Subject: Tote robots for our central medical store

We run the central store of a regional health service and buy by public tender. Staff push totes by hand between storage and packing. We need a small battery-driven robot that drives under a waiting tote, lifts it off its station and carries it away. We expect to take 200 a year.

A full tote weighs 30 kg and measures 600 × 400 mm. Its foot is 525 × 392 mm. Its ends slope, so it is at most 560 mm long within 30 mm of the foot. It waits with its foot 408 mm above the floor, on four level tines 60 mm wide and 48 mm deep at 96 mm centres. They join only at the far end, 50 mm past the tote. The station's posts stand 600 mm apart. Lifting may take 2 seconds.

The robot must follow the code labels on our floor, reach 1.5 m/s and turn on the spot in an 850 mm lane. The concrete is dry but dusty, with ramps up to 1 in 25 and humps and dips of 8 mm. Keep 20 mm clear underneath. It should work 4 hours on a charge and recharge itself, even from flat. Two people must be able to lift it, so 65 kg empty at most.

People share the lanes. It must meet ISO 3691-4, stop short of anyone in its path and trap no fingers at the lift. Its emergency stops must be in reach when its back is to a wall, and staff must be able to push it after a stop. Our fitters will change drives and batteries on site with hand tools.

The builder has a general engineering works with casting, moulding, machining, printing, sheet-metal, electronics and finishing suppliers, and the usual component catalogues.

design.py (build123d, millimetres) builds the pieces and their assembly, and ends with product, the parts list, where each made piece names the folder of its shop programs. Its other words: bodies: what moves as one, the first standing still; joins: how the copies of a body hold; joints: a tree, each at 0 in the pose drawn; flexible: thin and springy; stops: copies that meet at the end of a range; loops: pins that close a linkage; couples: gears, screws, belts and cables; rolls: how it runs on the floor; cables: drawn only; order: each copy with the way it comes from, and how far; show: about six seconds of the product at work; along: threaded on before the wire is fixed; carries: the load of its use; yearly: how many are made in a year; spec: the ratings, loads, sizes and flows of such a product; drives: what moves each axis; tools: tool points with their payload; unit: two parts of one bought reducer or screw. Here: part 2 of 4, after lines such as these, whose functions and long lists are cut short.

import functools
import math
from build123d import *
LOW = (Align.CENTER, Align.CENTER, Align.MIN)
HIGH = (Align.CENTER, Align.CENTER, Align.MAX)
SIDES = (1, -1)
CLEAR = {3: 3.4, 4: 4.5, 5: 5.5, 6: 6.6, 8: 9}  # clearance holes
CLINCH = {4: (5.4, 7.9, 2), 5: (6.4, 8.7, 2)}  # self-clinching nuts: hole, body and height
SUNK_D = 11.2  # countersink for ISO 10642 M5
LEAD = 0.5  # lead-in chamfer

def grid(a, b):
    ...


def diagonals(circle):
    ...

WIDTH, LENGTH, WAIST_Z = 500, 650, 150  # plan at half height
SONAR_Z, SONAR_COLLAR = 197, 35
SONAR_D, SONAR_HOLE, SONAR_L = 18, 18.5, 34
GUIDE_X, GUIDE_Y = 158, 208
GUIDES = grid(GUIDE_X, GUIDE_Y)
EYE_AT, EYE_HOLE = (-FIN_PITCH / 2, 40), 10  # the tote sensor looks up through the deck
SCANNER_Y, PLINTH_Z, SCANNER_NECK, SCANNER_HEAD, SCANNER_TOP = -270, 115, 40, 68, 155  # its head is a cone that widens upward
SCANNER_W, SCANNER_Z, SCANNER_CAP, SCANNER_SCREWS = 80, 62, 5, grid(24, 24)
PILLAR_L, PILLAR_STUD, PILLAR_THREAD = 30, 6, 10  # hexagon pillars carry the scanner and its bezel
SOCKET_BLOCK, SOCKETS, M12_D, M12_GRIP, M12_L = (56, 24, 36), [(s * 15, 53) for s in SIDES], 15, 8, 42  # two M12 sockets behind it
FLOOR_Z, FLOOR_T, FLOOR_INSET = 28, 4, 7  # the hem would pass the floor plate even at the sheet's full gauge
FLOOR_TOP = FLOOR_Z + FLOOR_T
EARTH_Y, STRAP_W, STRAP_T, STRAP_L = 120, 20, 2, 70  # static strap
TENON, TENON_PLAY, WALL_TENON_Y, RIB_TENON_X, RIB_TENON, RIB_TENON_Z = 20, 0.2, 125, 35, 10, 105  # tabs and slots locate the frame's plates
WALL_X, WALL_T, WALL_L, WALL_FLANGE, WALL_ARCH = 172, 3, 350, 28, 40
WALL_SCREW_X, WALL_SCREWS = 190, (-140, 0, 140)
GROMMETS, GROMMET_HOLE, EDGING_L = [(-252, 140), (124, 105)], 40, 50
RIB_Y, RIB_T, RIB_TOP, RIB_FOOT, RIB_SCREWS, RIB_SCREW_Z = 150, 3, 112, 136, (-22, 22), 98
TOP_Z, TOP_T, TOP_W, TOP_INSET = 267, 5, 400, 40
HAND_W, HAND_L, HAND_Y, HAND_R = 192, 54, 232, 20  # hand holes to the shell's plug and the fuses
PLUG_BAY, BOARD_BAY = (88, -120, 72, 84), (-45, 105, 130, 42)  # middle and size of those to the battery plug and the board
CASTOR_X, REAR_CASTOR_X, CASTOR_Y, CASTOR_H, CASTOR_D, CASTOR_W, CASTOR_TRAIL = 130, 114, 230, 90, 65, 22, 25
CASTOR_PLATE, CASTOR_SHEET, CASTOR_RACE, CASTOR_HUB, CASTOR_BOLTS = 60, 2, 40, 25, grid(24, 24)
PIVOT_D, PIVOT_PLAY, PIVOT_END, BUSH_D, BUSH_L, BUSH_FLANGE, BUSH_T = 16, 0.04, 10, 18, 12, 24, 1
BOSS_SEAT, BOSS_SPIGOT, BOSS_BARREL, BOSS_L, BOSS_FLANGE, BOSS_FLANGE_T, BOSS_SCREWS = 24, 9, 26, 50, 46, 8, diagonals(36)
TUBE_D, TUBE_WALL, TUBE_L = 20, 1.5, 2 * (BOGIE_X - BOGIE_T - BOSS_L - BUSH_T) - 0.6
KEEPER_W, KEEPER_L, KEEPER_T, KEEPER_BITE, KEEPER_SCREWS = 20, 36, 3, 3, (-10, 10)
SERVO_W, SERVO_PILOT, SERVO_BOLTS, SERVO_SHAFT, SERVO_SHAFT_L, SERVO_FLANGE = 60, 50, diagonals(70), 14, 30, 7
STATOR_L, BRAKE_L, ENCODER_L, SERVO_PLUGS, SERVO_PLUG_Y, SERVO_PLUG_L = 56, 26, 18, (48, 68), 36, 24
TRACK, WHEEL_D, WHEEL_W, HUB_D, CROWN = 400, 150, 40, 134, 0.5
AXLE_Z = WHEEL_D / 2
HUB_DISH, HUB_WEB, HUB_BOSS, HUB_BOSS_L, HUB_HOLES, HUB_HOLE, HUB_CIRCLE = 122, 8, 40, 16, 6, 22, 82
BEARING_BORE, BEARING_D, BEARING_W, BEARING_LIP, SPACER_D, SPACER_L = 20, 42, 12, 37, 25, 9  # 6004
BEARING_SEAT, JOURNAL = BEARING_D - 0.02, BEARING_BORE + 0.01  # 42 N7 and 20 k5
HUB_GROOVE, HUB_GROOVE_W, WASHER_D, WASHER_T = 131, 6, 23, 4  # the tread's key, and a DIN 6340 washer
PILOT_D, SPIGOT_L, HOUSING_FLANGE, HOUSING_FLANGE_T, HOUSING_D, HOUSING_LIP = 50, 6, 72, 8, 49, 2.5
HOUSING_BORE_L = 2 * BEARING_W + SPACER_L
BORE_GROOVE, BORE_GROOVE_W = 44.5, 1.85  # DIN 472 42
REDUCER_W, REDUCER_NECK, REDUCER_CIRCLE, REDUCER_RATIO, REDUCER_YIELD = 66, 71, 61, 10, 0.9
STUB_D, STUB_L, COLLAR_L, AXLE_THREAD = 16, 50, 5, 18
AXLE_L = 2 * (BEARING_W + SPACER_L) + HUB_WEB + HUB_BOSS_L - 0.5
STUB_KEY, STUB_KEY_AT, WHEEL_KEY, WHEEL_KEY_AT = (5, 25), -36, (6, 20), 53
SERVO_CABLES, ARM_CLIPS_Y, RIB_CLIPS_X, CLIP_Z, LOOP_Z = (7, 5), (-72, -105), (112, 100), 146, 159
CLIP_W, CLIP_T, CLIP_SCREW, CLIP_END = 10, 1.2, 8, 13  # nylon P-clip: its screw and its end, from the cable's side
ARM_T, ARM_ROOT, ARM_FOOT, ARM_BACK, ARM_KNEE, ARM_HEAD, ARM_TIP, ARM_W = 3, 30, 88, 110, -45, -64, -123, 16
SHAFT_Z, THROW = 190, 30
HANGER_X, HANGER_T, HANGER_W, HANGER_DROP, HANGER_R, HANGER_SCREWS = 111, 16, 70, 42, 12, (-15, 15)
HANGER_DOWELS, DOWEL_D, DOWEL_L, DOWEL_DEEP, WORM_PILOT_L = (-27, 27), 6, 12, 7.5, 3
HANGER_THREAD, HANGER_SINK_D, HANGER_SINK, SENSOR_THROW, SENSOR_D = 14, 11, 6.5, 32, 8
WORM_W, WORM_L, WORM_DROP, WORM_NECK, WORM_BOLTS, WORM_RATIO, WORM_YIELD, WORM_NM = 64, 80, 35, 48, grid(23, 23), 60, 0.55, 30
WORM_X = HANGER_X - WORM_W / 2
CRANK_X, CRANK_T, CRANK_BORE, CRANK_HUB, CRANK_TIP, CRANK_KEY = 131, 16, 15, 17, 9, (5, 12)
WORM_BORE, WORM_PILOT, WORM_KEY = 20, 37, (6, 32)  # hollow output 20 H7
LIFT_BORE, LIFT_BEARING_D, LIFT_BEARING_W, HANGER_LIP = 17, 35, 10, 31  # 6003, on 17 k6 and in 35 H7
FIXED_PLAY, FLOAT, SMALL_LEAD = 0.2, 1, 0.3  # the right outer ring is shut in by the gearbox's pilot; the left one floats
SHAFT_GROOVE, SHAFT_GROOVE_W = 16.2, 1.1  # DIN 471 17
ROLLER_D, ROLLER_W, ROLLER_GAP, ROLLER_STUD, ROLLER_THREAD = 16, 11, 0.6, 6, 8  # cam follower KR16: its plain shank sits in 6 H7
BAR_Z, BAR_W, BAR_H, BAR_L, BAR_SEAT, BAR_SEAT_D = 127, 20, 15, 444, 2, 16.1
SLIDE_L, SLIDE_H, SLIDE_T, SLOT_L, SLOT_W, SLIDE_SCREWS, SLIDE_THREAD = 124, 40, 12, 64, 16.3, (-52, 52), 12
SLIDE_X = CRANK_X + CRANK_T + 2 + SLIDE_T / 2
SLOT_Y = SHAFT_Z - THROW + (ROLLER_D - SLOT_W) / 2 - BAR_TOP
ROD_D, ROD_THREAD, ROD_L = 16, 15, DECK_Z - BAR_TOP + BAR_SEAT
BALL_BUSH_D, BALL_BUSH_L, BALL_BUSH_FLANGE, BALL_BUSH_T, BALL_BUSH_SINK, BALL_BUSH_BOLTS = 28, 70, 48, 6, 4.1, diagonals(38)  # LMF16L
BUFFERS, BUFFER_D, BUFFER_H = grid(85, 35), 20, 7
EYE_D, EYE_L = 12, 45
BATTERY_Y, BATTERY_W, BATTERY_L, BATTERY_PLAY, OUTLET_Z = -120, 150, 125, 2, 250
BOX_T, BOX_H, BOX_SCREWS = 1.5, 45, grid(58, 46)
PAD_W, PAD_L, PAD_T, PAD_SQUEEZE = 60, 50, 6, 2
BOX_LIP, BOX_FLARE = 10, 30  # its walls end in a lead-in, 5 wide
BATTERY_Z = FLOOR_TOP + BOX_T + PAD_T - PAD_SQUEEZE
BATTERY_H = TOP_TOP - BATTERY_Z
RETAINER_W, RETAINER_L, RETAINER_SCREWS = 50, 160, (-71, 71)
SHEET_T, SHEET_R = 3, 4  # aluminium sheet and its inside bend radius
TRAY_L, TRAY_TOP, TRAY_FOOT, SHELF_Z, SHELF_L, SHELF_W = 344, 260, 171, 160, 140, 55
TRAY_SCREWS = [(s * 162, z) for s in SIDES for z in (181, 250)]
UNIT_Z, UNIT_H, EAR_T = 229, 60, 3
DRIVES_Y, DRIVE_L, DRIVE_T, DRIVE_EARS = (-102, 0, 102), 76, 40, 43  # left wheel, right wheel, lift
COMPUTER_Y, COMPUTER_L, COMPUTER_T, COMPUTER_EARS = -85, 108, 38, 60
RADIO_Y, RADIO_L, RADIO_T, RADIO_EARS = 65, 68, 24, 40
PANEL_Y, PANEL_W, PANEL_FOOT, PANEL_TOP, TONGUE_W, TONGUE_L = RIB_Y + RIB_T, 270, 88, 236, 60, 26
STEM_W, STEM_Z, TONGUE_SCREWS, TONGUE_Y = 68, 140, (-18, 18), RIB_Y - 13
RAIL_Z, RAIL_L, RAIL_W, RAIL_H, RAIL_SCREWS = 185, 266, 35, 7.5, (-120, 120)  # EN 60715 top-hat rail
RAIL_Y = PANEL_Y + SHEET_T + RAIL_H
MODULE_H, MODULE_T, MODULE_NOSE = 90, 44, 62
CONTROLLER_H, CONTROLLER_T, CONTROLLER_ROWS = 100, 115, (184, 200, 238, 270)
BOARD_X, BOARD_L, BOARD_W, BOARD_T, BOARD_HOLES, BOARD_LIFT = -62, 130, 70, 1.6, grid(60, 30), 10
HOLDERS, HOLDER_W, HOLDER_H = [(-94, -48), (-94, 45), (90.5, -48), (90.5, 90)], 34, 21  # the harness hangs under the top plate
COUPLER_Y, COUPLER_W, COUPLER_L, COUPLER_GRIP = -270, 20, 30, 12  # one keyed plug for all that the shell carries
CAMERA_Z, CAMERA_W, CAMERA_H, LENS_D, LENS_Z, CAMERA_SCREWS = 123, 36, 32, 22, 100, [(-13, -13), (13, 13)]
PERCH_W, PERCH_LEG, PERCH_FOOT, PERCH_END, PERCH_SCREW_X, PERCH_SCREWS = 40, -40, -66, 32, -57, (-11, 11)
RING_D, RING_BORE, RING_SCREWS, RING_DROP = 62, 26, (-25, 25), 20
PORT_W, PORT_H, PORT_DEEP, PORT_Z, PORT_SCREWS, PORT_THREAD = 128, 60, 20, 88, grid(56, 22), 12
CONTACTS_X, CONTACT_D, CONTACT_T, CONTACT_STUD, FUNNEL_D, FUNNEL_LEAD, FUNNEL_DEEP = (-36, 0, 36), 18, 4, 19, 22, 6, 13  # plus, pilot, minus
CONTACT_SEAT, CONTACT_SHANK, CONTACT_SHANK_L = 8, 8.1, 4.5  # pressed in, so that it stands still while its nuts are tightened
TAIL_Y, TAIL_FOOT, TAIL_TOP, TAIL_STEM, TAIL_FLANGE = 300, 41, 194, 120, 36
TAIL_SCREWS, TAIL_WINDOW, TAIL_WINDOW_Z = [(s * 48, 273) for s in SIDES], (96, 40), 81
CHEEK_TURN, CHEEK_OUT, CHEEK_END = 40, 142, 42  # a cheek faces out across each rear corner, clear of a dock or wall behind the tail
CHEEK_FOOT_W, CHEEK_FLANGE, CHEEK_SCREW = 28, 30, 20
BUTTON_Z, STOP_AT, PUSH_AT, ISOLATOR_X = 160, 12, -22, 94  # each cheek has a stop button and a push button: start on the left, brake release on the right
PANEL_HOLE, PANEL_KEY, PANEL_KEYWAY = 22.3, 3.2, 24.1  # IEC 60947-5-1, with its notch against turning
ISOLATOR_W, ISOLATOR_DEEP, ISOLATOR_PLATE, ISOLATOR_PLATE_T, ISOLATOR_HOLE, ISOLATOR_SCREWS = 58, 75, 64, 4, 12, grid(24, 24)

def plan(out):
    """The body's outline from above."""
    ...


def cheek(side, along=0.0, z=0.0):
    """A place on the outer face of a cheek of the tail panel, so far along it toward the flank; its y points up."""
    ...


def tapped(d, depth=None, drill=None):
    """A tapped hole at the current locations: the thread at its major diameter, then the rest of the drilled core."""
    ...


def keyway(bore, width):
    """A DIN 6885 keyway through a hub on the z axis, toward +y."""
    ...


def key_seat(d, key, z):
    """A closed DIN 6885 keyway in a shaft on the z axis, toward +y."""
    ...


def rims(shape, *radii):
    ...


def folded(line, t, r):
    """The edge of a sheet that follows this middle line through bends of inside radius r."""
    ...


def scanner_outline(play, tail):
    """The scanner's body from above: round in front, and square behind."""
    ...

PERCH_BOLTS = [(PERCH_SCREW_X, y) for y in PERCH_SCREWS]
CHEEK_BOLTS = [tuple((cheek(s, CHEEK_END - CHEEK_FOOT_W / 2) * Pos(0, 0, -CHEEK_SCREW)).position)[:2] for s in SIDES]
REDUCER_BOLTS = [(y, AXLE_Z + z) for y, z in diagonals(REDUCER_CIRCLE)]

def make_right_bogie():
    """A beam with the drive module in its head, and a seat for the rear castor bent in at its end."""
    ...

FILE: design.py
def make_left_bogie():
    with BuildPart() as bogie:
        add(mirror(make_right_bogie(), Plane.YZ, mode=Mode.PRIVATE))
    return bogie.part


BOSS_SPIGOT_D = BOSS_SEAT - 0.04


def make_pivot_boss():
    """Its flange lies on the bogie's inner face, at z = 0; a flanged bush is pressed into each end."""
    with BuildPart() as boss:
        Cylinder(BOSS_SPIGOT_D / 2, BOSS_SPIGOT, align=LOW)
        Cylinder(BOSS_FLANGE / 2, BOSS_FLANGE_T, align=HIGH)
        Cylinder(BOSS_BARREL / 2, BOSS_L, align=HIGH)
        Hole(BUSH_D / 2)
        chamfer(rims(boss, BUSH_D / 2) + rims(boss, BOSS_SPIGOT_D / 2).group_by(Axis.Z)[-1], LEAD)
        with Locations(*BOSS_SCREWS):
            Hole(CLEAR[5] / 2)
    return boss.part


PIVOT_HALF, KEEPER_SLOT = WALL_X + WALL_T + PIVOT_END, KEEPER_T + 1


def kept_pin(d, half, end, bite):
    """A ground pin that stands so far out of the frame; a keeper lies in its slot."""
    with BuildPart() as pin:
        Cylinder((d - PIVOT_PLAY) / 2, 2 * half)
        chamfer(pin.edges().filter_by(GeomType.CIRCLE), 2 * LEAD)
        with Locations((d / 2, 0, half - end + KEEPER_T / 2)):
            Box(2 * bite, d, KEEPER_SLOT, mode=Mode.SUBTRACT)
    return pin.part


def make_pivot_shaft():
    """Runs through both walls and both bogies."""
    return kept_pin(PIVOT_D, PIVOT_HALF, PIVOT_END, KEEPER_BITE)


def make_pivot_tube():
    """Keeps the two bogies out against the walls."""
    with BuildPart() as tube:
        Cylinder(TUBE_D / 2, TUBE_L)
        Hole(TUBE_D / 2 - TUBE_WALL)
    return tube.part


def make_shaft_keeper():
    with BuildPart() as keeper:
        with BuildSketch():
            RectangleRounded(KEEPER_W, KEEPER_L, 2)
        extrude(amount=KEEPER_T)
        with Locations(*[(0, y) for y in KEEPER_SCREWS]):
            Hole(CLEAR[5] / 2)
    return keeper.part


# ---- Drive module: z points outward along the axle, from the bogie's outer face

SPIGOT_D = PILOT_D - 0.04


def make_bearing_housing():
    """Two 6004 bearings lie between its lip and a circlip."""
    with BuildPart() as housing:
        Cylinder(SPIGOT_D / 2, SPIGOT_L, align=HIGH)
        Cylinder(HOUSING_FLANGE / 2, HOUSING_FLANGE_T, align=LOW)
        Cylinder(HOUSING_D / 2, HOUSING_BORE_L + HOUSING_LIP, align=LOW)
        Hole(BEARING_LIP / 2)
        with Locations((0, 0, HOUSING_BORE_L)):
            Cylinder(BEARING_SEAT / 2, HOUSING_BORE_L + SPIGOT_L, align=HIGH, mode=Mode.SUBTRACT)
        chamfer(housing.edges().filter_by(GeomType.CIRCLE).group_by(Axis.Z)[0], LEAD)
        Cylinder(BORE_GROOVE / 2, BORE_GROOVE_W, align=HIGH, mode=Mode.SUBTRACT)
        with Locations(*diagonals(REDUCER_CIRCLE)):
            Hole(CLEAR[5] / 2)
    return housing.part


HUB_SEAT, JOURNAL_L = BEARING_BORE - 0.02, HOUSING_BORE_L + 1


def make_wheel_axle():
    """The end screw clamps hub, spacers and inner rings against its collar."""
    with BuildPart() as axle:
        Cylinder(HUB_SEAT / 2, AXLE_L, align=LOW)
        Cylinder(JOURNAL / 2, JOURNAL_L, align=LOW)
        Cylinder(SPACER_D / 2, COLLAR_L, align=HIGH)
        Cylinder(STUB_D / 2, COLLAR_L + STUB_L, align=HIGH)
        ends = axle.edges().filter_by(GeomType.CIRCLE).group_by(Axis.Z)
        chamfer(ends[0] + ends[-1], LEAD)
        add(key_seat(STUB_D, STUB_KEY, STUB_KEY_AT), mode=Mode.SUBTRACT)
        add(key_seat(BEARING_BORE, WHEEL_KEY, WHEEL_KEY_AT), mode=Mode.SUBTRACT)
        with Locations((0, 0, AXLE_L)):
            tapped(8, AXLE_THREAD, AXLE_THREAD + 5)
    return axle.part


SPACER_BORE = BEARING_BORE + 0.2


def make_axle_spacer():
    with BuildPart() as spacer:
        Cylinder(SPACER_D / 2, SPACER_L, align=LOW)
        Hole(SPACER_BORE / 2)
    return spacer.part


OUTER_SPACER_D = BEARING_D - 0.2


def make_outer_spacer():
    """Lies between the outer rings, so that they are pressed in together and each is held both ways."""
    with BuildPart() as spacer:
        Cylinder(OUTER_SPACER_D / 2, SPACER_L, align=LOW)
        Hole(BEARING_LIP / 2)
    return spacer.part


HUB_BORE = BEARING_BORE  # 20 H7


def make_wheel_hub():
    """A cup that reaches in over the bearing housing; its knurled and grooved rim keys the tread, whose middle is z = 0."""
    with BuildPart() as hub:
        Cylinder(HUB_D / 2, WHEEL_W)
        Cylinder(HUB_D, HUB_GROOVE_W, mode=Mode.SUBTRACT)
        Cylinder(HUB_GROOVE / 2, HUB_GROOVE_W)
        Cylinder(HUB_BOSS / 2, WHEEL_W / 2 + HUB_BOSS_L, align=LOW)
        with Locations((0, 0, WHEEL_W / 2 - HUB_WEB)):
            Cylinder(HUB_DISH / 2, WHEEL_W, align=HIGH, mode=Mode.SUBTRACT)
        fillet(rims(hub, HUB_DISH / 2).group_by(Axis.Z)[-1], 2)
        Hole(HUB_BORE / 2)
        chamfer(rims(hub, HUB_BORE / 2).group_by(Axis.Z)[0], LEAD)
        keyway(BEARING_BORE, WHEEL_KEY[0])
        with PolarLocations(HUB_CIRCLE / 2, HUB_HOLES):
            Hole(HUB_HOLE / 2)
    return hub.part


def make_tread():
    """Polyurethane, moulded onto the hub and slightly crowned."""
    r, w = WHEEL_D / 2, WHEEL_W / 2
    with BuildPart() as tread:
        with BuildSketch(Plane.XZ) as section:
            Polygon((HUB_D / 2, -w), (r - CROWN, -w), (r, 0), (r - CROWN, w), (HUB_D / 2, w), align=None)
            fillet(section.vertices().group_by(Axis.X)[1], 3)
            with Locations((HUB_GROOVE / 2, 0)):
                Rectangle(HUB_D - HUB_GROOVE, HUB_GROOVE_W, align=(Align.MIN, Align.CENTER))
        revolve(axis=Axis.Z)
    return tread.part


ARM_SCREWS = [(y, z) for y, z in REDUCER_BOLTS if z > AXLE_Z]
ARM_THREADS = [(y - d / 2 - CLIP_SCREW, CLIP_Z) for d, y in zip(SERVO_CABLES, ARM_CLIPS_Y)]


def make_cable_arm():
    """Sits on the reducer's inner pilot, and holds the servo's two cables still at their plugs."""
    top, under = CLIP_Z + ARM_W / 2, CLIP_Z - ARM_W / 2
    with BuildPart() as arm:
        with BuildSketch() as outline:
            Polygon((ARM_ROOT, ARM_FOOT), (ARM_ROOT, ARM_BACK), (ARM_KNEE, ARM_BACK), (ARM_HEAD, top), (ARM_TIP, top), (ARM_TIP, under),
                    (ARM_HEAD - ARM_W, under), (ARM_KNEE - ARM_W, ARM_FOOT), align=None)
            fillet(outline.vertices(), 4)
            with Locations((0, AXLE_Z)):
                Circle(PILOT_D / 2 + TENON_PLAY, mode=Mode.SUBTRACT)
        extrude(amount=ARM_T)
        with Locations(*ARM_SCREWS):
            Hole(CLEAR[5] / 2)
        with Locations(*ARM_THREADS):
            tapped(4)
    return arm.part


# ---- Lift: all of it hangs from the top plate, and comes out as one module

WALL_BOLTS = [(s * WALL_SCREW_X, y) for s in SIDES for y in WALL_SCREWS]
HANGER_BOLTS = [(s * (HANGER_X + HANGER_T / 2), y) for s in SIDES for y in HANGER_SCREWS]
BUSH_BOLTS = [(x + u, y + v) for x, y in GUIDES for u, v in BALL_BUSH_BOLTS]
HANGER_PINS = [(s * (HANGER_X + HANGER_T / 2), y) for s in SIDES for y in HANGER_DOWELS]
DOWEL_SEAT, DOWEL_SLIP = DOWEL_D - 0.02, DOWEL_D + 0.03
RETAINER_BOLTS = [(0, BATTERY_Y + y) for y in RETAINER_SCREWS]
TONGUE_BOLTS = [(x, TONGUE_Y) for x in TONGUE_SCREWS]


def make_top_plate():
    with BuildPart() as plate:
        with BuildSketch():
            add(plan(-TOP_INSET))
            Rectangle(TOP_W, LENGTH, mode=Mode.INTERSECT)
            with Locations(*[(0, s * HAND_Y) for s in SIDES]):
                RectangleRounded(HAND_W, HAND_L, HAND_R, mode=Mode.SUBTRACT)
            for x, y, width, length in (PLUG_BAY, BOARD_BAY):
                with Locations((x, y)):
                    RectangleRounded(width, length, 8, mode=Mode.SUBTRACT)
            with Locations((0, BATTERY_Y)):
                RectangleRounded(BATTERY_W + BATTERY_PLAY, BATTERY_L + BATTERY_PLAY, 6, mode=Mode.SUBTRACT)
        extrude(amount=TOP_T, dir=(0, 0, -1))
        with Locations(*GUIDES):
            Hole(BALL_BUSH_D / 2)
        with Locations(*BUSH_BOLTS):
            tapped(4)
        with Locations(*RETAINER_BOLTS):
            tapped(5)
        with Locations(*HANGER_PINS):
            Hole(DOWEL_SLIP / 2)
        with Locations(*TAIL_SCREWS):
            Hole(CLEAR[5] / 2)
        with Locations(EYE_AT):
            tapped(EYE_D)
        with Locations(*HANGER_BOLTS):
            Hole(CLEAR[6] / 2)
        with Locations(*WALL_BOLTS, *TONGUE_BOLTS):
            CounterSinkHole(CLEAR[5] / 2, SUNK_D / 2, counter_sink_angle=90)
    return plate.part


HANGER_H = TOP_Z - SHAFT_Z
PILOT_DEEP, SEAT_DEEP = WORM_PILOT_L + FIXED_PLAY, WORM_PILOT_L + LIFT_BEARING_W + FIXED_PLAY  # from a hanger's inner face


def make_bearing_hanger():
    """Slides over a 6003 of the lift shaft. The right one takes the worm gearbox by its pilot, the left one the two end sensors."""
    with BuildPart() as hanger:
        with BuildSketch() as outline:
            with Locations((0, HANGER_H)):
                Rectangle(HANGER_W, HANGER_H + HANGER_DROP, align=(Align.CENTER, Align.MAX))
            fillet(outline.vertices().group_by(Axis.Y)[0], HANGER_R)
        extrude(amount=HANGER_T)
        with Locations(Rot(180, 0, 0)):
            CounterBoreHole(HANGER_LIP / 2, LIFT_BEARING_D / 2, SEAT_DEEP)
            Hole(WORM_PILOT / 2, PILOT_DEEP)
        for d in (WORM_PILOT, LIFT_BEARING_D):
            chamfer(rims(hanger, d / 2).group_by(Axis.Z)[0], SMALL_LEAD)
        with Locations(*[(x, y, HANGER_T) for x, y in WORM_BOLTS]):
            CounterBoreHole(CLEAR[6] / 2, HANGER_SINK_D / 2, HANGER_SINK)
        with Locations(*[(0, s * SENSOR_THROW) for s in SIDES]):
            tapped(SENSOR_D)
        with Locations(*[Location((x, HANGER_H, HANGER_T / 2), (-90, 0, 0)) for x in HANGER_SCREWS]):
            tapped(6, HANGER_THREAD, HANGER_THREAD + 4)
        with Locations(*[Location((x, HANGER_H, HANGER_T / 2), (-90, 0, 0)) for x in HANGER_DOWELS]):
            Hole(DOWEL_SEAT / 2, DOWEL_DEEP)
            with Locations((0, 0, -DOWEL_DEEP)):
                Cone(0, DOWEL_D / 2 - 0.1, 1.7, align=HIGH, mode=Mode.SUBTRACT)  # the drill's point
    return hanger.part


SHOULDER_X = HANGER_X + WORM_PILOT_L + FIXED_PLAY / 2
SHOULDERS = [(1, SHOULDER_X), (-1, SHOULDER_X - FLOAT)]  # side, and how far out its bearing stops
WORM_SEAT, LIFT_JOURNAL, CRANK_SEAT = WORM_BORE - 0.02, LIFT_BORE + 0.01, CRANK_BORE - 0.02


def make_lift_shaft():
    """Stepped: the gearbox slips onto its body, each bearing is pressed against a shoulder behind a circlip, and the cranks slip onto its ends."""
    with BuildPart() as shaft:
        for side, shoulder in SHOULDERS:
            with Locations(Rot(90 - 90 * side, 0, 0)):
                for d, end, lead_in in ((WORM_SEAT, shoulder, SMALL_LEAD), (LIFT_JOURNAL, CRANK_X, SMALL_LEAD), (CRANK_SEAT, CRANK_X + CRANK_T, LEAD)):
                    Cylinder(d / 2, end, align=LOW)
                    chamfer(shaft.edges().group_by(Axis((0, 0, 0), (0, 0, side)))[-1], lead_in)
                with Locations((0, 0, shoulder + LIFT_BEARING_W)):
                    Cylinder(LIFT_BORE, SHAFT_GROOVE_W, align=LOW, mode=Mode.SUBTRACT)
                    Cylinder(SHAFT_GROOVE / 2, SHAFT_GROOVE_W, align=LOW)
        add(key_seat(WORM_BORE, WORM_KEY, WORM_X), mode=Mode.SUBTRACT)
        for side in SIDES:  # both in line, so the cranks are in phase
            add(key_seat(CRANK_BORE, CRANK_KEY, side * (CRANK_X + CRANK_T / 2)), mode=Mode.SUBTRACT)
    return shaft.part


def make_crank():
    """Keyed to the shaft, with a set screw on the key."""
    slope = math.asin((CRANK_HUB - CRANK_TIP) / THROW)
    flank = [(r * math.cos(slope), y - r * math.sin(slope)) for r, y in ((CRANK_TIP, -THROW), (CRANK_HUB, 0))]
    with BuildPart() as crank:
        with BuildSketch():
            Circle(CRANK_HUB)
            with Locations((0, -THROW)):
                Circle(CRANK_TIP)
            Polygon(*flank, *[(-x, y) for x, y in flank[::-1]], align=None)
        extrude(amount=CRANK_T)
        Hole(CRANK_BORE / 2)
        chamfer(rims(crank, CRANK_BORE / 2).group_by(Axis.Z)[0], SMALL_LEAD)
        keyway(CRANK_BORE, CRANK_KEY[0])
        with Locations((0, -THROW)):
            tapped(ROLLER_STUD)
        with Locations(Location((0, CRANK_HUB, CRANK_T / 2), (-90, 0, 0))):
            tapped(4, CRANK_HUB)
    return crank.part


def make_roller_track():
    """The crank's roller runs in its hardened slot; a full turn would do no harm."""
    with BuildPart() as track:
        with BuildSketch():
            Rectangle(SLIDE_L, SLIDE_H, align=(Align.CENTER, Align.MIN))
            with Locations((0, SLOT_Y)):
                SlotCenterToCenter(SLOT_L, SLOT_W, mode=Mode.SUBTRACT)
        extrude(amount=SLIDE_T)
        with Locations(Plane.XZ), Locations(*[(x, SLIDE_T / 2) for x in SLIDE_SCREWS]):
            tapped(6, SLIDE_THREAD, SLIDE_THREAD + 4)
    return track.part


def make_carriage_bar():
    """Joins the two guide shafts of one side, and carries the track."""
    with BuildPart() as bar:
        Box(BAR_W, BAR_L, BAR_H, align=HIGH)
        with Locations(*[(0, s * GUIDE_Y) for s in SIDES]):
            CounterBoreHole(CLEAR[6] / 2, BAR_SEAT_D / 2, BAR_SEAT)
        with Locations(*[(SLIDE_X - GUIDE_X, y) for y in SLIDE_SCREWS]):
            Hole(CLEAR[6] / 2)
    return bar.part


def make_guide_shaft():
    """Hardened and ground shafting, 16 h6."""
    with BuildPart() as shaft:
        Cylinder(ROD_D / 2, ROD_L, align=LOW)
        chamfer(shaft.edges().filter_by(GeomType.CIRCLE), LEAD)
        with Locations((0, 0, ROD_L), Rot(180, 0, 0)):
            tapped(6, ROD_THREAD, ROD_THREAD + 4)
    return shaft.part


# ---- Carriers of the electrics

def make_battery_box():
    """A pan with four turned-up sides, open at the corners; their flared lips lead the battery in."""
    x, y = (BATTERY_W + BATTERY_PLAY + BOX_T) / 2, (BATTERY_L + BATTERY_PLAY + BOX_T) / 2
    lip = Vector(0, BOX_LIP).rotate(Axis.Z, -BOX_FLARE)
    with BuildPart() as box:
        for plane, half, across in ((Plane.XZ, x, y), (Plane.YZ, y, x)):
            side = [(half, BOX_T / 2), (half, BOX_H), (half + lip.X, BOX_H + lip.Y)]
            extrude(plane * folded([(-u, v) for u, v in side[::-1]] + side, BOX_T, BOX_T), across - 4 * BOX_T, both=True)
        with Locations(*BOX_SCREWS):
            Hole(CLEAR[4] / 2)
    return box.part


def make_battery_pad():
    """Closed-cell foam under the middle of the battery: squeezed by a third, it keeps the battery tight under the retainer without bowing the top plate."""
    with BuildPart() as pad:
        with BuildSketch():
            RectangleRounded(PAD_W, PAD_L, 6)
        extrude(amount=PAD_T)
    return pad.part


def make_battery_retainer():
    with BuildPart() as retainer:
        with BuildSketch():
            RectangleRounded(RETAINER_W, RETAINER_L, 8)
        extrude(amount=SHEET_T)
        with Locations(*[(0, y) for y in RETAINER_SCREWS]):
            Hole(CLEAR[5] / 2)
    return retainer.part


DRIVE_BOLTS = [y + s * DRIVE_EARS for y in DRIVES_Y for s in SIDES]
CONTROL_BOLTS = [y + s * ears for y, ears in ((COMPUTER_Y, COMPUTER_EARS), (RADIO_Y, RADIO_EARS)) for s in SIDES]


def tray(nuts):
    """Lies on the outside of a wall; its shelf keeps the cables off the wheel."""
    mid, shelf = SHEET_T / 2, SHELF_Z + SHEET_T / 2
    with BuildPart() as sheet:
        extrude(Plane.XZ * folded([(mid, TRAY_TOP), (mid, shelf), (SHELF_W, shelf)], SHEET_T, SHEET_R), SHELF_L / 2, both=True)
        with BuildSketch(Plane.YZ):
            with Locations((0, TRAY_FOOT)):
                RectangleRounded(TRAY_L, TRAY_TOP - TRAY_FOOT, 5, align=(Align.CENTER, Align.MIN))
        extrude(amount=SHEET_T)
        with Locations(Plane.YZ.offset(SHEET_T)):
            with Locations(*TRAY_SCREWS):
                Hole(CLEAR[5] / 2)
            with Locations(*[(y, UNIT_Z) for y in nuts]):
                Hole(CLINCH[4][0] / 2)
    return sheet.part


def make_drive_tray():
    return tray(DRIVE_BOLTS)


def make_control_tray():
    return tray([-y for y in CONTROL_BOLTS])


STANDOFF_HOLE = 4.2
BOARD_BOLTS = [(BOARD_X + x, RAIL_Z + z) for x, z in BOARD_HOLES]

def make_power_panel():
    """A bulkhead with the rail behind it and the interface board in front; the cables pass beside its stem."""
    mid, top = SHEET_T / 2, TOP_Z - SHEET_T / 2
    with BuildPart() as panel:
        extrude(Plane.YZ * folded([(mid, PANEL_TOP), (mid, top), (-TONGUE_L, top)], SHEET_T, SHEET_R), TONGUE_W / 2, both=True)
        with BuildSketch(Plane.XZ):
            with Locations((0, PANEL_TOP)):
                RectangleRounded(PANEL_W, PANEL_TOP - STEM_Z, 6, align=(Align.CENTER, Align.MAX))
                RectangleRounded(STEM_W, PANEL_TOP - PANEL_FOOT, 6, align=(Align.CENTER, Align.MAX))
        extrude(amount=-SHEET_T)
        with Locations(Plane.XZ):
            with Locations(*[(x, RIB_SCREW_Z) for x in RIB_SCREWS]):
                Hole(CLEAR[5] / 2)
            with Locations(*BOARD_BOLTS):
                Hole(STANDOFF_HOLE / 2)
            with Locations(*[(x, RAIL_Z) for x in RAIL_SCREWS]):
                Hole(CLINCH[4][0] / 2)
        with Locations(*[(x, TONGUE_Y - PANEL_Y, TOP_Z) for x in TONGUE_SCREWS]):
            Hole(CLINCH[5][0] / 2, SHEET_T)
    return panel.part


def make_interface_board():
    """CAN node that switches the lights and the buzzer and reads the sensors."""
    with BuildPart() as board:
        with BuildSketch():
            RectangleRounded(BOARD_L, BOARD_W, 3)
        extrude(amount=BOARD_T)
        with Locations(*BOARD_HOLES):
            Hole(3.2 / 2)
    return board.part


def make_ring_light():
    with BuildPart() as board:
        Cylinder(RING_D / 2, BOARD_T, align=LOW)
        Hole(RING_BORE / 2)
        with Locations(*[(x, 0) for x in RING_SCREWS]):
            Hole(3.2 / 2)
    return board.part


def make_camera_bracket():
    """Holds the floor camera on the turning axis."""
    foot, top = FLOOR_TOP + SHEET_T / 2, CAMERA_Z - SHEET_T / 2
    with BuildPart() as bracket:
        extrude(Plane.XZ * folded([(PERCH_FOOT, foot), (PERCH_LEG, foot), (PERCH_LEG, top), (PERCH_END, top)], SHEET_T, SHEET_R), PERCH_W / 2, both=True)
        Hole(LENS_D / 2 + 0.5)
        with Locations(*CAMERA_SCREWS, *[(x, 0) for x in RING_SCREWS]):
            Hole(CLEAR[3] / 2)
        with Locations(*PERCH_BOLTS):
            Hole(CLEAR[4] / 2)
    return bracket.part


STOPS = [cheek(s, STOP_AT, BUTTON_Z) for s in SIDES]
RELEASE, START = (cheek(s, PUSH_AT, BUTTON_Z) for s in SIDES)


def make_tail_panel():
    """Stands between floor plate and top plate, so the controls stay wired when the shell comes off; each cheek has a foot of its own."""
    mid, foot, top = -SHEET_T / 2, FLOOR_TOP + SHEET_T / 2, TOP_Z - SHEET_T / 2
    end = (cheek(1, CHEEK_END) * Pos(0, 0, mid)).position
    knee = end.X - (TAIL_Y + mid - end.Y) / math.tan(math.radians(CHEEK_TURN))
    half = [(knee, TAIL_Y + mid), (end.X, end.Y)]
    with BuildPart() as panel:
        extrude(Pos(0, 0, TAIL_FOOT) * folded([(-x, y) for x, y in half[::-1]] + half, SHEET_T, SHEET_R), TAIL_TOP - TAIL_FOOT, dir=(0, 0, 1))
        fillet([panel.edges().group_by(Axis.Z)[-1].sort_by_distance((s * end.X, end.Y, TAIL_TOP))[0] for s in SIDES], SHEET_R)
        extrude(Pos(0, TAIL_Y) * (Plane.YZ * folded([(-TAIL_FLANGE, foot), (mid, foot), (mid, top), (-TAIL_FLANGE, top)], SHEET_T, SHEET_R)), TAIL_STEM / 2, both=True)
        for side in SIDES:
            across = cheek(side, CHEEK_END - CHEEK_FOOT_W / 2) * Rot(0, -90, 0)
            extrude(across * folded([(-CHEEK_FLANGE, foot), (mid, foot), (mid, PORT_Z)], SHEET_T, SHEET_R), CHEEK_FOOT_W / 2, both=True)
        with BuildSketch(*STOPS, START, RELEASE):
            Circle(PANEL_HOLE / 2)
            Rectangle(PANEL_KEY, PANEL_KEYWAY - PANEL_HOLE / 2, align=(Align.CENTER, Align.MIN))
        extrude(amount=-SHEET_T, mode=Mode.SUBTRACT)
        with BuildSketch(Plane.XZ.offset(-TAIL_Y)):
            with Locations((ISOLATOR_X, BUTTON_Z)):
                Circle(ISOLATOR_HOLE / 2)
                with Locations(*ISOLATOR_SCREWS):
                    Circle(CLEAR[4] / 2)
            with Locations((0, TAIL_WINDOW_Z)):
                RectangleRounded(*TAIL_WINDOW, 6)
            with Locations((0, PORT_Z)), Locations(*PORT_SCREWS):
                Circle(CLEAR[5] / 2)
        extrude(amount=SHEET_T, mode=Mode.SUBTRACT)
        with Locations(*TAIL_SCREWS, *CHEEK_BOLTS):
            Hole(CLINCH[5][0] / 2)
    return panel.part


FUNNELS = [(x, 0) for x in CONTACTS_X]


def make_charging_block():
    """Three funnels guide the dock's sprung pins onto the contacts; z = 0 is its face."""
    with BuildPart() as block:
        Box(PORT_W, PORT_H, PORT_DEEP, align=HIGH)
        with Locations(*FUNNELS):
            CounterBoreHole(CONTACT_SEAT / 2, FUNNEL_D / 2, FUNNEL_DEEP)
        chamfer(rims(block, FUNNEL_D / 2).group_by(Axis.Z)[-1], FUNNEL_LEAD)
        with Locations(*[Location((x, y, -PORT_DEEP), (180, 0, 0)) for x, y in PORT_SCREWS]):
            tapped(5, PORT_THREAD, PORT_THREAD + 3)
    return block.part


def make_charging_contact():
    with BuildPart() as contact:
        Cylinder(CONTACT_D / 2, CONTACT_T, align=HIGH)
        for d, length in ((CONTACT_SHANK, CONTACT_SHANK_L), (6, CONTACT_STUD)):
            Cylinder(d / 2, length, align=LOW)
            chamfer(contact.edges().group_by(Axis.Z)[-1], LEAD)
    return contact.part


# ---- Standard parts

HEADS = {"ISO4762": {3: (5.5, 3), 4: (7, 4), 5: (8.5, 5), 6: (10, 6), 8: (13, 8)},
         "ISO7380": {3: (5.7, 1.65), 4: (7.6, 2.2), 5: (9.5, 2.75), 6: (10.5, 3.3), 8: (14, 4.4)},
         "ISO10642": {5: (11.2, 3.1)}}


@functools.cache
def make_screw(name):
    norm, size = name.split(" M")
    d, length = map(int, size.split("x"))
    across, high = HEADS.get(norm, {}).get(d, (d, 0))
    top = high if norm in ("ISO4762", "ISO7380") else 0
    with BuildPart() as screw:
        Cylinder(d / 2, length, align=HIGH)
        chamfer(screw.edges().group_by(Axis.Z)[0], 0.1 * d)
        if norm == "ISO4762":
            Cylinder(across / 2, high, align=LOW)
            chamfer(screw.edges().group_by(Axis.Z)[-1], 0.1 * high)
        elif norm == "ISO7380":
            with BuildSketch(Plane.XZ):
                with BuildLine():
                    Polyline((0.22 * across, high), (0, high), (0, 0), (across / 2, 0), (across / 2, 0.15 * high))
                    RadiusArc((0.22 * across, high), (across / 2, 0.15 * high), 0.6 * across)
                make_face()
            revolve(axis=Axis.Z)
        elif norm == "ISO10642":
            Cone(d / 2, across / 2, high, align=HIGH)
        with BuildSketch(Plane.XY.offset(top)):
            RegularPolygon((0.4 if norm == "ISO4762" else 0.3 if high else 0.25) * d, 6, major_radius=False)
        extrude(amount=-0.55 * (high or d), mode=Mode.SUBTRACT)
    return screw.part


@functools.cache
def make_ring(bore, outside, high):
    """A washer, a sleeve or a ring of a bearing."""
    with BuildPart() as ring:
        Cylinder(outside / 2, high, align=LOW)
        Hole(bore / 2)
    return ring.part


@functools.cache
def make_nut(d, flats, high):
    with BuildPart() as nut:
        with BuildSketch():
            RegularPolygon(flats / 2, 6, major_radius=False)
            Circle(d / 2, mode=Mode.SUBTRACT)
        extrude(amount=high)
    return nut.part


@functools.cache
def make_clinch_nut(d):
    with BuildPart() as nut:
        Cylinder(CLINCH[d][1] / 2, CLINCH[d][2], align=LOW)
        Cylinder(CLINCH[d][0] / 2, 0.9, align=HIGH)
        Hole(d / 2)
    return nut.part


@functools.cache
def make_pillar():
    with BuildPart() as pillar:
        with BuildSketch():
            RegularPolygon(3.5, 6, major_radius=False)
        extrude(amount=PILLAR_L)
        Cylinder(2, PILLAR_L + PILLAR_STUD, align=LOW)
        tapped(4, PILLAR_THREAD)
    return pillar.part


def make_cable_clip(d):
    """A P-clip, drawn shut: the cable runs along y, and the screw lies toward +x."""
    with BuildPart() as clip:
        with BuildSketch(Plane.XZ):
            Rectangle(d / 2 + CLIP_END, 2 * CLIP_T, align=(Align.MIN, Align.MIN))
            with Locations((0, d / 2 + CLIP_T)):
                Circle(d / 2 + CLIP_T)
                Circle(d / 2, mode=Mode.SUBTRACT)
        extrude(amount=CLIP_W / 2, both=True)
        fillet(clip.edges().filter_by(Axis.Z).group_by(Axis.X)[-1], 0.4 * CLIP_W)
        with Locations((d / 2 + CLIP_SCREW, 0)):
            Hole(2.2)
    return clip.part


def make_tapping_screw():
    with BuildPart() as screw:
        Cylinder(2.9 / 2, 7.2, align=HIGH)
        with Locations((0, 0, -7.2)):
            Cone(0.3, 2.9 / 2, 2.3, align=HIGH)
        Cylinder(5.5 / 2, 2.4, align=LOW)
        fillet(screw.edges().group_by(Axis.Z)[-1], 1)
    return screw.part


def make_dowel():
    with BuildPart() as dowel:
        Cylinder(DOWEL_D / 2, DOWEL_L, align=LOW)
        chamfer(dowel.edges().filter_by(GeomType.CIRCLE), 0.6)
    return dowel.part


@functools.cache
def make_key(width, length):
    with BuildPart() as key:
        with BuildSketch():
            SlotOverall(length, width)
        extrude(amount=width)
    return key.part


def make_shaft_circlip(groove, thick, back, lug):
    """DIN 471, sprung into its groove."""
    with BuildPart() as clip:
        with BuildSketch():
            with Locations((0, 0.2 * back)):
                Circle(groove / 2 + 0.8 * back)
            with Locations(*[(s * lug, -groove / 2 - lug / 4) for s in SIDES]):
                Circle(lug * 0.55)
                Circle(lug / 4, mode=Mode.SUBTRACT)
            Circle(groove / 2, mode=Mode.SUBTRACT)
            Rectangle(0.8 * lug, groove, align=(Align.CENTER, Align.MAX), mode=Mode.SUBTRACT)
        extrude(amount=thick)
    return clip.part


def make_bore_circlip():
    """DIN 472 42 x 1.75, sprung into its groove."""
    with BuildPart() as clip:
        with BuildSketch():
            Circle(BORE_GROOVE / 2)
            with Locations((0, -0.8)):
                Circle(BORE_GROOVE / 2 - 3.3, mode=Mode.SUBTRACT)
            with Locations((6, -18), (-6, -18)):
                Circle(2.7)
                Circle(1.25, mode=Mode.SUBTRACT)
            Rectangle(7.1, BORE_GROOVE, align=(Align.CENTER, Align.MAX), mode=Mode.SUBTRACT)
        extrude(amount=1.75)
    return clip.part


def make_flanged_bush(bore, outside, length, flange):
    with BuildPart() as bush:
        Cylinder(outside / 2 + 0.03, length - BUSH_T, align=HIGH)  # sold oversize, for an H7 seat
        chamfer(bush.edges().group_by(Axis.Z)[0], LEAD)
        Cylinder(flange / 2, BUSH_T, align=LOW)
        Hole(bore / 2)
    return bush.part


def make_grommet():
    with BuildPart() as grommet:
        with Locations((0, 0, -1.1), (0, 0, WALL_T + 1.1)):
            Cylinder(24, 2.2)
        fillet(grommet.edges().filter_by(GeomType.CIRCLE), 0.8)
        Cylinder(GROMMET_HOLE / 2, WALL_T, align=LOW)
        Hole(16)
    return grommet.part


def make_grommet_strip():
    """Covers a wall's end where cables pass round it."""
    with BuildPart() as strip:
        with Locations((0, 1.5, 0)):
            Box(WALL_T + 3, 7.5, EDGING_L, align=(Align.CENTER, Align.MAX, Align.CENTER))
        fillet(strip.edges().filter_by(Axis.Z).group_by(Axis.Y)[-1], 1.5)
        Box(WALL_T, 7.5, EDGING_L, align=(Align.CENTER, Align.MAX, Align.CENTER), mode=Mode.SUBTRACT)
    return strip.part


def make_buffer():
    with BuildPart() as buffer:
        Cone(0.42 * BUFFER_D, BUFFER_D / 2, BUFFER_H, align=HIGH)
    return buffer.part


def make_cable_holder():
    """A self-adhesive base with a tie through it."""
    with BuildPart() as holder:
        Box(20, 20, 3, align=HIGH)
        with BuildSketch(Plane.XZ), Locations((0, -HOLDER_H / 2 - 2)):
            RectangleRounded(HOLDER_W + 2, HOLDER_H + 1, 4)
            RectangleRounded(HOLDER_W, HOLDER_H - 1, 3, mode=Mode.SUBTRACT)
        extrude(amount=2.4, both=True)
    return holder.part


def make_static_strap():
    """Conductive rubber that trails on the floor; its screw clamps a brass eyelet."""
    with BuildPart() as strap:
        with BuildSketch(Plane.YZ):
            Polygon((-10, 0), (-10, -STRAP_T), (10, -STRAP_T), (STRAP_L - 10, -FLOOR_Z), (STRAP_L - 9, STRAP_T - FLOOR_Z), (10.5, 0), align=None)
        extrude(amount=STRAP_W / 2, both=True)
        Hole(CLEAR[4] / 2)
    return strap.part


def make_ball_bush():
    """Its flange's seat lies on z = 0."""
    with BuildPart() as bush:
        Cylinder(BALL_BUSH_D / 2, BALL_BUSH_L - BALL_BUSH_T, align=HIGH)
        chamfer(bush.edges().group_by(Axis.Z)[0], LEAD)
        Cylinder(BALL_BUSH_FLANGE / 2, BALL_BUSH_T, align=LOW)
        with Locations(*[(x, y, BALL_BUSH_T) for x, y in BALL_BUSH_BOLTS]):
            CounterBoreHole(CLEAR[4] / 2, 3.75, BALL_BUSH_SINK, BALL_BUSH_T)
        Hole(ROD_D / 2 + 0.02)
    return bush.part


def make_roller_stud():
    with BuildPart() as stud:
        Cylinder(ROLLER_STUD / 2, CRANK_T, align=HIGH)
        Cylinder(4, ROLLER_W + 2 * ROLLER_GAP, align=LOW)
        with Locations((0, 0, 0), (0, 0, ROLLER_W + ROLLER_GAP + 0.1)):
            Cylinder(6, ROLLER_GAP - 0.1, align=LOW)
        with BuildSketch(Plane.XY.offset(ROLLER_W + 2 * ROLLER_GAP)):
            RegularPolygon(2, 6, major_radius=False)
        extrude(amount=-3, mode=Mode.SUBTRACT)
    return stud.part


def make_ring_terminal():
    with BuildPart() as terminal:
        Cylinder(6, 1, align=LOW)
        Box(6, 12, 1, align=(Align.CENTER, Align.MIN, Align.MIN))
        with Locations(Location((0, 11, 3.5), (-90, 0, 0))):
            Cylinder(3.4, 9, align=LOW)
        Hole(3.2)
    return terminal.part


# ---- Castor: the plate's top is z = 0, and the wheel trails toward +y

CASTOR_CROWN, CASTOR_AXLE = -10, (0, CASTOR_TRAIL, CASTOR_D / 2 - CASTOR_H)


def make_castor_plate():
    with BuildPart() as plate:
        with BuildSketch():
            RectangleRounded(CASTOR_PLATE, CASTOR_PLATE, 5)
        extrude(amount=-CASTOR_SHEET)
        with Locations(*CASTOR_BOLTS):
            Hole(3.1)
        with Locations((0, 0, -CASTOR_SHEET)):
            Cone(0.46 * CASTOR_RACE, 0.36 * CASTOR_RACE, 3.8, align=HIGH)  # upper ball race
        Cylinder(4, 12.2, align=HIGH)  # king pin, riveted under the fork
        with Locations((0, 0, -12.2)):
            Cone(3.6, 5.8, 1.8, align=HIGH)
    return plate.part


def make_castor_fork():
    half = CASTOR_HUB / 2 + CASTOR_SHEET / 2
    crown = CASTOR_CROWN - CASTOR_SHEET / 2
    with BuildPart() as fork:
        extrude(Plane.XZ * folded([(-half, -CASTOR_H), (-half, crown), (half, crown), (half, -CASTOR_H)], CASTOR_SHEET, 3), CASTOR_D, both=True)
        with BuildSketch(Plane.YZ) as side:
            y, z = CASTOR_AXLE[1:]
            Polygon((-CASTOR_RACE / 2, 0), (-CASTOR_RACE / 2, crown - 7), (y - 3, z - 9), (y + 11, z - 9), (CASTOR_RACE / 2, crown - 7), (CASTOR_RACE / 2, 0), align=None)
            fillet(side.vertices().group_by(Axis.Y)[0], 6)
        extrude(amount=CASTOR_D, both=True, mode=Mode.INTERSECT)
        with Locations((0, 0, CASTOR_CROWN)):
            Cone(CASTOR_RACE / 2, 0.46 * CASTOR_RACE, 4, align=LOW)  # lower ball race
            Hole(4.1, 5)
        with Locations(Location(CASTOR_AXLE, (0, 90, 0))):
            Cylinder(3, CASTOR_HUB + 2 * CASTOR_SHEET)
        for s in SIDES:  # the axle's head and nut
            with BuildSketch(Plane((s * (half + CASTOR_SHEET / 2), *CASTOR_AXLE[1:]), (0, 1, 0), (s, 0, 0))):
                RegularPolygon(5, 6, major_radius=False)
            extrude(amount=4)
    return fork.part


def make_castor_wheel():
    with BuildPart() as wheel:
        with Locations(Location(CASTOR_AXLE, (0, 90, 0))):
            Cylinder(CASTOR_D / 2, CASTOR_W)
            fillet(wheel.edges().filter_by(GeomType.CIRCLE), 4)
            with Locations(*[(0, 0, s * CASTOR_W / 2) for s in SIDES]):
                Cylinder(0.36 * CASTOR_D, 0.5 * CASTOR_W, mode=Mode.SUBTRACT)
            Cylinder(8, CASTOR_HUB - 0.4)
            Hole(3.1)
    return wheel.part


# ---- Servo: the flange's face is z = 0, the shaft points to +z and the plugs to +y

def servo_can(top, length, plug):
    with BuildPart() as can:
        with BuildSketch(Plane.XY.offset(top)):
            RectangleRounded(SERVO_W, SERVO_W, 4)
            with Locations(*grid(SERVO_W / 2, SERVO_W / 2)):
                RectangleRounded(22, 22, 5, mode=Mode.SUBTRACT)  # the screws are reached along these grooves
        extrude(amount=-length)
        with Locations(Location((0, SERVO_PLUG_Y, -plug), (0, 90, 0))):
            Box(12, 8, 16, align=(Align.CENTER, Align.MAX, Align.CENTER))
            Cylinder(5.5, SERVO_PLUG_L)
    return can.part


def make_servo_stator():
    with BuildPart() as stator:
        with BuildSketch():
            RectangleRounded(SERVO_W, SERVO_W, 4)
            with Locations(*SERVO_BOLTS):
                Circle(CLEAR[5] / 2, mode=Mode.SUBTRACT)
        extrude(amount=-SERVO_FLANGE)
        add(servo_can(-SERVO_FLANGE, STATOR_L - SERVO_FLANGE, SERVO_PLUGS[0]))
        Cylinder(SERVO_PILOT / 2, 3, align=LOW)
        chamfer(stator.edges().group_by(Axis.Z)[-1], LEAD)
        Hole(SERVO_SHAFT / 2 + 0.05)
        with Locations((0, 0, -STATOR_L / 2)):
            Cylinder(15.4, 32.4, mode=Mode.SUBTRACT)  # air gap round the magnets
    return stator.part


def make_servo_brake():
    with BuildPart() as brake:
        add(servo_can(-STATOR_L, BRAKE_L, SERVO_PLUGS[1]))
        Hole(SERVO_SHAFT / 2 + 0.05)
    return brake.part


def make_servo_encoder():
    with BuildPart() as encoder:
        with Locations((0, 0, -STATOR_L - BRAKE_L)):
            Cylinder(25, ENCODER_L, align=HIGH)
            fillet(encoder.edges().group_by(Axis.Z)[0], 3)
            Hole(SERVO_SHAFT / 2 + 0.05, 5)
    return encoder.part


def make_servo_rotor():
    with BuildPart() as rotor:
        with Locations((0, 0, SERVO_SHAFT_L)):
            Cylinder(SERVO_SHAFT / 2, SERVO_SHAFT_L + STATOR_L + BRAKE_L + 4, align=HIGH)
        chamfer(rotor.edges().group_by(Axis.Z)[-1], LEAD)
        with Locations((0, 0, -STATOR_L / 2)):
            Cylinder(15, 32)
        with Locations((0, SERVO_SHAFT / 2 - 0.5, 18)):
            Box(5, 5, 16)  # its key
    return rotor.part


# ---- Gearboxes: the hollow output lies on the z axis with its keyway toward +y, and the servo comes from -x

def input_flange(y, neck):
    """The square flange that takes a servo."""
    with BuildPart() as flange:
        with BuildSketch(Plane.YZ.offset(-neck)):
            with Locations((y, 0)):
                RectangleRounded(SERVO_W, SERVO_W, 4)
        extrude(amount=10)
    return flange.part


def input_seat(y, neck):
    """The pilot and the threads for a servo."""
    with Locations(Location((-neck, y, 0), (0, -90, 0))):
        Hole(SERVO_PILOT / 2 + 0.02, 3.5)
        with Locations(*SERVO_BOLTS):
            tapped(5, 10)
        with Locations((0, 0, -17)):
            Cylinder(14.1, 8.2, mode=Mode.SUBTRACT)


def input_shaft(y, neck, end):
    """Takes the servo's keyed shaft."""
    with BuildPart() as shaft:
        with Locations(Location((5 - neck, y, 0), (0, 90, 0))):
            Cylinder(11.5, end + neck - 5, align=LOW)
            with Locations((0, 0, 12)):
                Cylinder(14, 8)  # its bearing
            Cylinder(SERVO_SHAFT / 2, SERVO_SHAFT_L - 4, align=LOW, mode=Mode.SUBTRACT)
            Box(5, SERVO_SHAFT + 4.6, SERVO_SHAFT_L - 4, align=LOW, mode=Mode.SUBTRACT)
    return shaft.part


BEVEL_AT, BEVEL_R = 16, 22


def make_reducer_case():
    with BuildPart() as case:
        with BuildSketch():
            RectangleRounded(REDUCER_W, REDUCER_W, 6)
        extrude(amount=REDUCER_W / 2, both=True)
        Cylinder(PILOT_D / 2 - 0.02, REDUCER_W + 3)
        with Locations(Rot(0, -90, 0)):
            Cylinder(28, REDUCER_NECK, align=LOW)  # the planetary stage
        add(input_flange(0, REDUCER_NECK))
        input_seat(0, REDUCER_NECK)
        with Locations(Rot(0, -90, 0)):
            Cylinder(11.6, REDUCER_NECK, align=LOW, mode=Mode.SUBTRACT)
        Hole(14.1)
        with Locations((0, 0, BEVEL_AT)):
            Cylinder(BEVEL_R + 0.1, 8.2, mode=Mode.SUBTRACT)
        with Locations(*[Location((x, y, s * REDUCER_W / 2), (90 - 90 * s, 0, 0)) for s in SIDES for x, y in diagonals(REDUCER_CIRCLE)]):
            tapped(5, 12)
    return case.part


def make_reducer_input():
    return input_shaft(0, REDUCER_NECK, -14.5)


def make_reducer_output():
    with BuildPart() as sleeve:
        Cylinder(14, REDUCER_W + 2)
        with Locations((0, 0, BEVEL_AT)):
            Cylinder(BEVEL_R, 8)  # bevel wheel
        Hole(STUB_D / 2 + 0.02)
        keyway(STUB_D, STUB_KEY[0])
    return sleeve.part


WORM_WHEEL_R = WORM_DROP - 12


def make_worm_case():
    with BuildPart() as case:
        with BuildSketch() as side:
            with Locations((0, WORM_L / 2)):
                Rectangle(WORM_L, WORM_L / 2 + WORM_DROP + 22, align=(Align.CENTER, Align.MAX))
            fillet(side.vertices(), 12)
        extrude(amount=WORM_W / 2, both=True)
        Cylinder(WORM_PILOT / 2 - 0.01, WORM_W / 2 + WORM_PILOT_L, align=HIGH)  # pilot, 37 h6
        chamfer(case.edges().group_by(Axis.Z)[0], LEAD)
        add(input_flange(-WORM_DROP, WORM_NECK))
        input_seat(-WORM_DROP, WORM_NECK)
        with Locations(Location((WORM_L / 2 - 8, -WORM_DROP, 0), (0, -90, 0))):
            Cylinder(11.6, WORM_L + 10, align=LOW, mode=Mode.SUBTRACT)
        Hole(16.1)
        Cylinder(WORM_WHEEL_R + 1, 18.4, mode=Mode.SUBTRACT)
        with Locations(*[Location((x, y, -WORM_W / 2), (180, 0, 0)) for x, y in WORM_BOLTS]):
            tapped(6, 13)
    return case.part


def make_worm():
    return input_shaft(-WORM_DROP, WORM_NECK, WORM_L / 2 - 9)


def make_worm_wheel():
    with BuildPart() as wheel:
        Cylinder(16, WORM_W - 1)
        Cylinder(WORM_WHEEL_R, 18)
        Hole(WORM_BORE / 2)
        keyway(WORM_BORE, WORM_KEY[0])
    return wheel.part


# ---- Electric units, with their plugs

PLUG_H = 8
DRIVE_PLUGS = {"in": (27, 6), "out": (-27, 6), "supply": (9, 15), "motor": (-9, 25), "encoder": (9, 35), "speed": (27, 35), "safe in": (27, 25), "safe out": (-27, 25)}  # along the unit, and off the tray
COMPUTER_PLUGS = {"scanner": (-42, 24), "camera": (-20, 24), "bus": (0, 15), "supply": (20, 6), "safety": (20, 31), "radio": (42, 15)}
RADIO_PLUGS = {"line": (-10, 15)}


def tray_unit(length, thick, ears, plugs, fins=0):
    """A box on a base plate with two ears; y is up, and its plugs hang below."""
    with BuildPart() as unit:
        with BuildSketch():
            RectangleRounded(2 * ears + 11, UNIT_H, 3)
            with Locations((ears, 0), (-ears, 0)):
                Circle(CLEAR[4] / 2, mode=Mode.SUBTRACT)
        extrude(amount=EAR_T)
        Box(length, UNIT_H, thick, align=LOW)
        if fins:
            with Locations((0, 0, thick)), GridLocations(length / (fins + 1), 0, fins, 1):
                Box(4, UNIT_H, 4, align=HIGH, mode=Mode.SUBTRACT)
        with Locations(*[(x, -UNIT_H / 2, z) for x, z in plugs.values()]):
            Box(13, PLUG_H, 9, align=(Align.CENTER, Align.MAX, Align.CENTER))
    return unit.part


def make_servo_drive():
    return tray_unit(DRIVE_L, DRIVE_T, DRIVE_EARS, DRIVE_PLUGS, 8)


def make_computer():
    return tray_unit(COMPUTER_L, COMPUTER_T, COMPUTER_EARS, {k: (-x, z) for k, (x, z) in COMPUTER_PLUGS.items()}, 12)


def make_radio():
    return tray_unit(RADIO_L, RADIO_T, RADIO_EARS, {k: (-x, z) for k, (x, z) in RADIO_PLUGS.items()})


def make_antenna():
    """It hangs down, out of the shadow of the deck's skirt."""
    with BuildPart() as antenna:
        Cylinder(4, 18, align=LOW)
        with Locations(Location((0, 5, 16), (90, 0, 0))):
            Cone(5, 3.5, 48, align=LOW)
    return antenna.part


def make_rail():
    """Its open side lies on z = 0."""
    with BuildPart() as rail:
        with BuildSketch(Plane.YZ):
            Rectangle(RAIL_W, 1, align=(Align.CENTER, Align.MAX))
            Rectangle(27, RAIL_H, align=(Align.CENTER, Align.MAX))
            Rectangle(25, RAIL_H - 1, align=(Align.CENTER, Align.MAX), mode=Mode.SUBTRACT)
        extrude(amount=RAIL_L / 2, both=True)
        with Locations(*[(x, 0) for x in RAIL_SCREWS]):
            Hole(CLEAR[4] / 2)
    return rail.part


@functools.cache
def make_module(width, nose=MODULE_NOSE, height=MODULE_H, depth=MODULE_T):
    """A device that clips onto the rail, with terminals at its upper and lower end."""
    with BuildPart() as module:
        with BuildSketch(Plane.YZ):
            with Locations((0, -3)):
                Rectangle(height, depth + 3, align=(Align.CENTER, Align.MIN))
            Rectangle(MODULE_H / 2, nose, align=(Align.CENTER, Align.MIN))
            Rectangle(RAIL_W, 1, align=(Align.CENTER, Align.MAX), mode=Mode.SUBTRACT)
            Rectangle(RAIL_W - 1.4, 3, align=(Align.CENTER, Align.MAX), mode=Mode.SUBTRACT)  # leaves a catch behind each lip
        extrude(amount=width / 2, both=True)
        with Locations(*[(x, y, depth) for x, y in grid(width / 4 if width > 20 else 0, height / 2 - 10)]):
            Hole(2.5, 4)  # terminal screws
    return module.part


def make_safety_module(width):
    """Eight plug-in terminal blocks lie in its top and its bottom."""
    with BuildPart() as module:
        add(make_module(width, CONTROLLER_T, CONTROLLER_H - PLUG_H, CONTROLLER_T - 2))
        with Locations(*[(0, 0, y - RAIL_Y) for y in CONTROLLER_ROWS]):
            Box(width - 5, CONTROLLER_H, 14)
    return module.part


def make_battery():
    with BuildPart() as battery:
        with BuildSketch():
            RectangleRounded(BATTERY_W, BATTERY_L, 6)
        extrude(amount=BATTERY_H)
        with Locations((BATTERY_W / 2, 0, OUTLET_Z - BATTERY_Z)):
            Box(12, 44, 14, align=(Align.MAX, Align.CENTER, Align.CENTER), mode=Mode.SUBTRACT)  # its socket
        with Locations((0, 0, BATTERY_H)):
            Box(100, 70, 32, align=HIGH, mode=Mode.SUBTRACT)
            Box(100, 16, 10, align=HIGH)  # sunk handle
    return battery.part


def make_battery_plug():
    """An angled plug with two load poles, two charging poles and six small ones."""
    with BuildPart() as plug:
        Box(12, 44.06, 14.06, align=(Align.MAX, Align.CENTER, Align.CENTER))  # tight in its socket
        Box(32, 50, 18, align=(Align.MIN, Align.CENTER, Align.CENTER))
        chamfer(plug.edges().filter_by(Axis.Z).group_by(Axis.X)[-1], 2)
    return plug.part


def make_camera():
    with BuildPart() as camera:
        with BuildSketch():
            RectangleRounded(CAMERA_W, CAMERA_W, 3)
        extrude(amount=CAMERA_H)
        Cylinder(LENS_D / 2, CAMERA_Z - LENS_Z, align=HIGH)
        with Locations((0, CAMERA_W / 2, CAMERA_H / 2)):
            Box(14, 10, 9, align=(Align.CENTER, Align.MIN, Align.CENTER))
        with Locations(*[Location((x, y, 0), (180, 0, 0)) for x, y in CAMERA_SCREWS]):
            tapped(3, 7)
    return camera.part


def make_scanner():
    """Its two sockets, for supply and safety outputs and for Ethernet, point up behind the bezel."""
    body, head = PLINTH_Z - SCANNER_Z, SCANNER_TOP - PLINTH_Z - SCANNER_CAP
    with BuildPart() as scanner:
        extrude(scanner_outline(0, SCANNER_W / 2), body, dir=(0, 0, 1))
        with Locations((0, 0, body)):
            Cone(SCANNER_NECK / 2, SCANNER_HEAD / 2, head, align=LOW)
        with Locations((0, 0, body + head)):
            Cylinder(SCANNER_HEAD / 2, SCANNER_CAP, align=LOW)
        fillet(scanner.edges().group_by(Axis.Z)[-1], 2)
        with Locations((0, SCANNER_W / 2)):
            Box(*SOCKET_BLOCK, align=(Align.CENTER, Align.MIN, Align.MIN))
        with Locations(*SOCKETS):
            Cylinder(6, SOCKET_BLOCK[2] + M12_GRIP, align=LOW)
        with Locations(*[Location((x, y, 0), (180, 0, 0)) for x, y in SCANNER_SCREWS]):
            tapped(4, PILLAR_STUD + 2)
    return scanner.part


def make_scanner_plug():
    with BuildPart() as plug:
        Cylinder(M12_D / 2, M12_L / 2, align=LOW)
        with Locations((0, 0, M12_L / 2)):
            Cone(M12_D / 2 - 1, 4.5, M12_L / 2, align=LOW)
        Hole(6, M12_GRIP + 1)
    return plug.part


def make_shell_socket():
    """Its mouth lies on z = 0; the rib in it keys the plug."""
    with BuildPart() as socket:
        Box(COUPLER_W, COUPLER_W, COUPLER_L, align=HIGH)
        Box(COUPLER_W - 4, COUPLER_W - 4, COUPLER_GRIP, align=HIGH, mode=Mode.SUBTRACT)
        with Locations((0, COUPLER_W / 2 - 2)):
            Box(2, 3, COUPLER_GRIP, align=HIGH)
    return socket.part


def make_shell_plug():
    with BuildPart() as plug:
        Box(COUPLER_W - 3.94, COUPLER_W - 3.94, COUPLER_GRIP - 1, align=HIGH)  # tight in its socket
        chamfer(plug.edges().group_by(Axis.Z)[0], LEAD)
        with Locations((0, COUPLER_W / 2 - 2)):
            Box(2.4, 3.4, COUPLER_GRIP, align=HIGH, mode=Mode.SUBTRACT)
        Box(COUPLER_W, COUPLER_W - 2, COUPLER_L - COUPLER_GRIP, align=LOW)
    return plug.part


def make_sonar():
    """An M18 ultrasonic sensor with a wide collar; its transducer stands in a ring groove."""
    with BuildPart() as sonar:
        Cylinder(SONAR_COLLAR / 2, 5, align=LOW)
        fillet(sonar.edges().group_by(Axis.Z)[-1], 2.5)
        Cylinder(SONAR_D / 2, SONAR_L, align=HIGH)
        with Locations((0, 0, 2)):
            Cylinder(13, 3, align=LOW, mode=Mode.SUBTRACT)
            Cone(10.5, 9, 4, align=LOW)
    return sonar.part


@functools.cache
def make_barrel_sensor(d, length):
    """A threaded sensor whose face is z = 0."""
    with BuildPart() as sensor:
        Cylinder(d / 2, length, align=HIGH)
        chamfer(sensor.edges().filter_by(GeomType.CIRCLE), LEAD)
    return sensor.part


# Controls for a 22.3 panel hole: the collar seats on z = 0
STOP_COLLAR, STOP_TRAVEL, PUSH_TRAVEL, CONTROL_THREAD, CONTROL_DEEP, POLE_W, POLE_H = 11, 5, 4, 13, 44, 10, 38
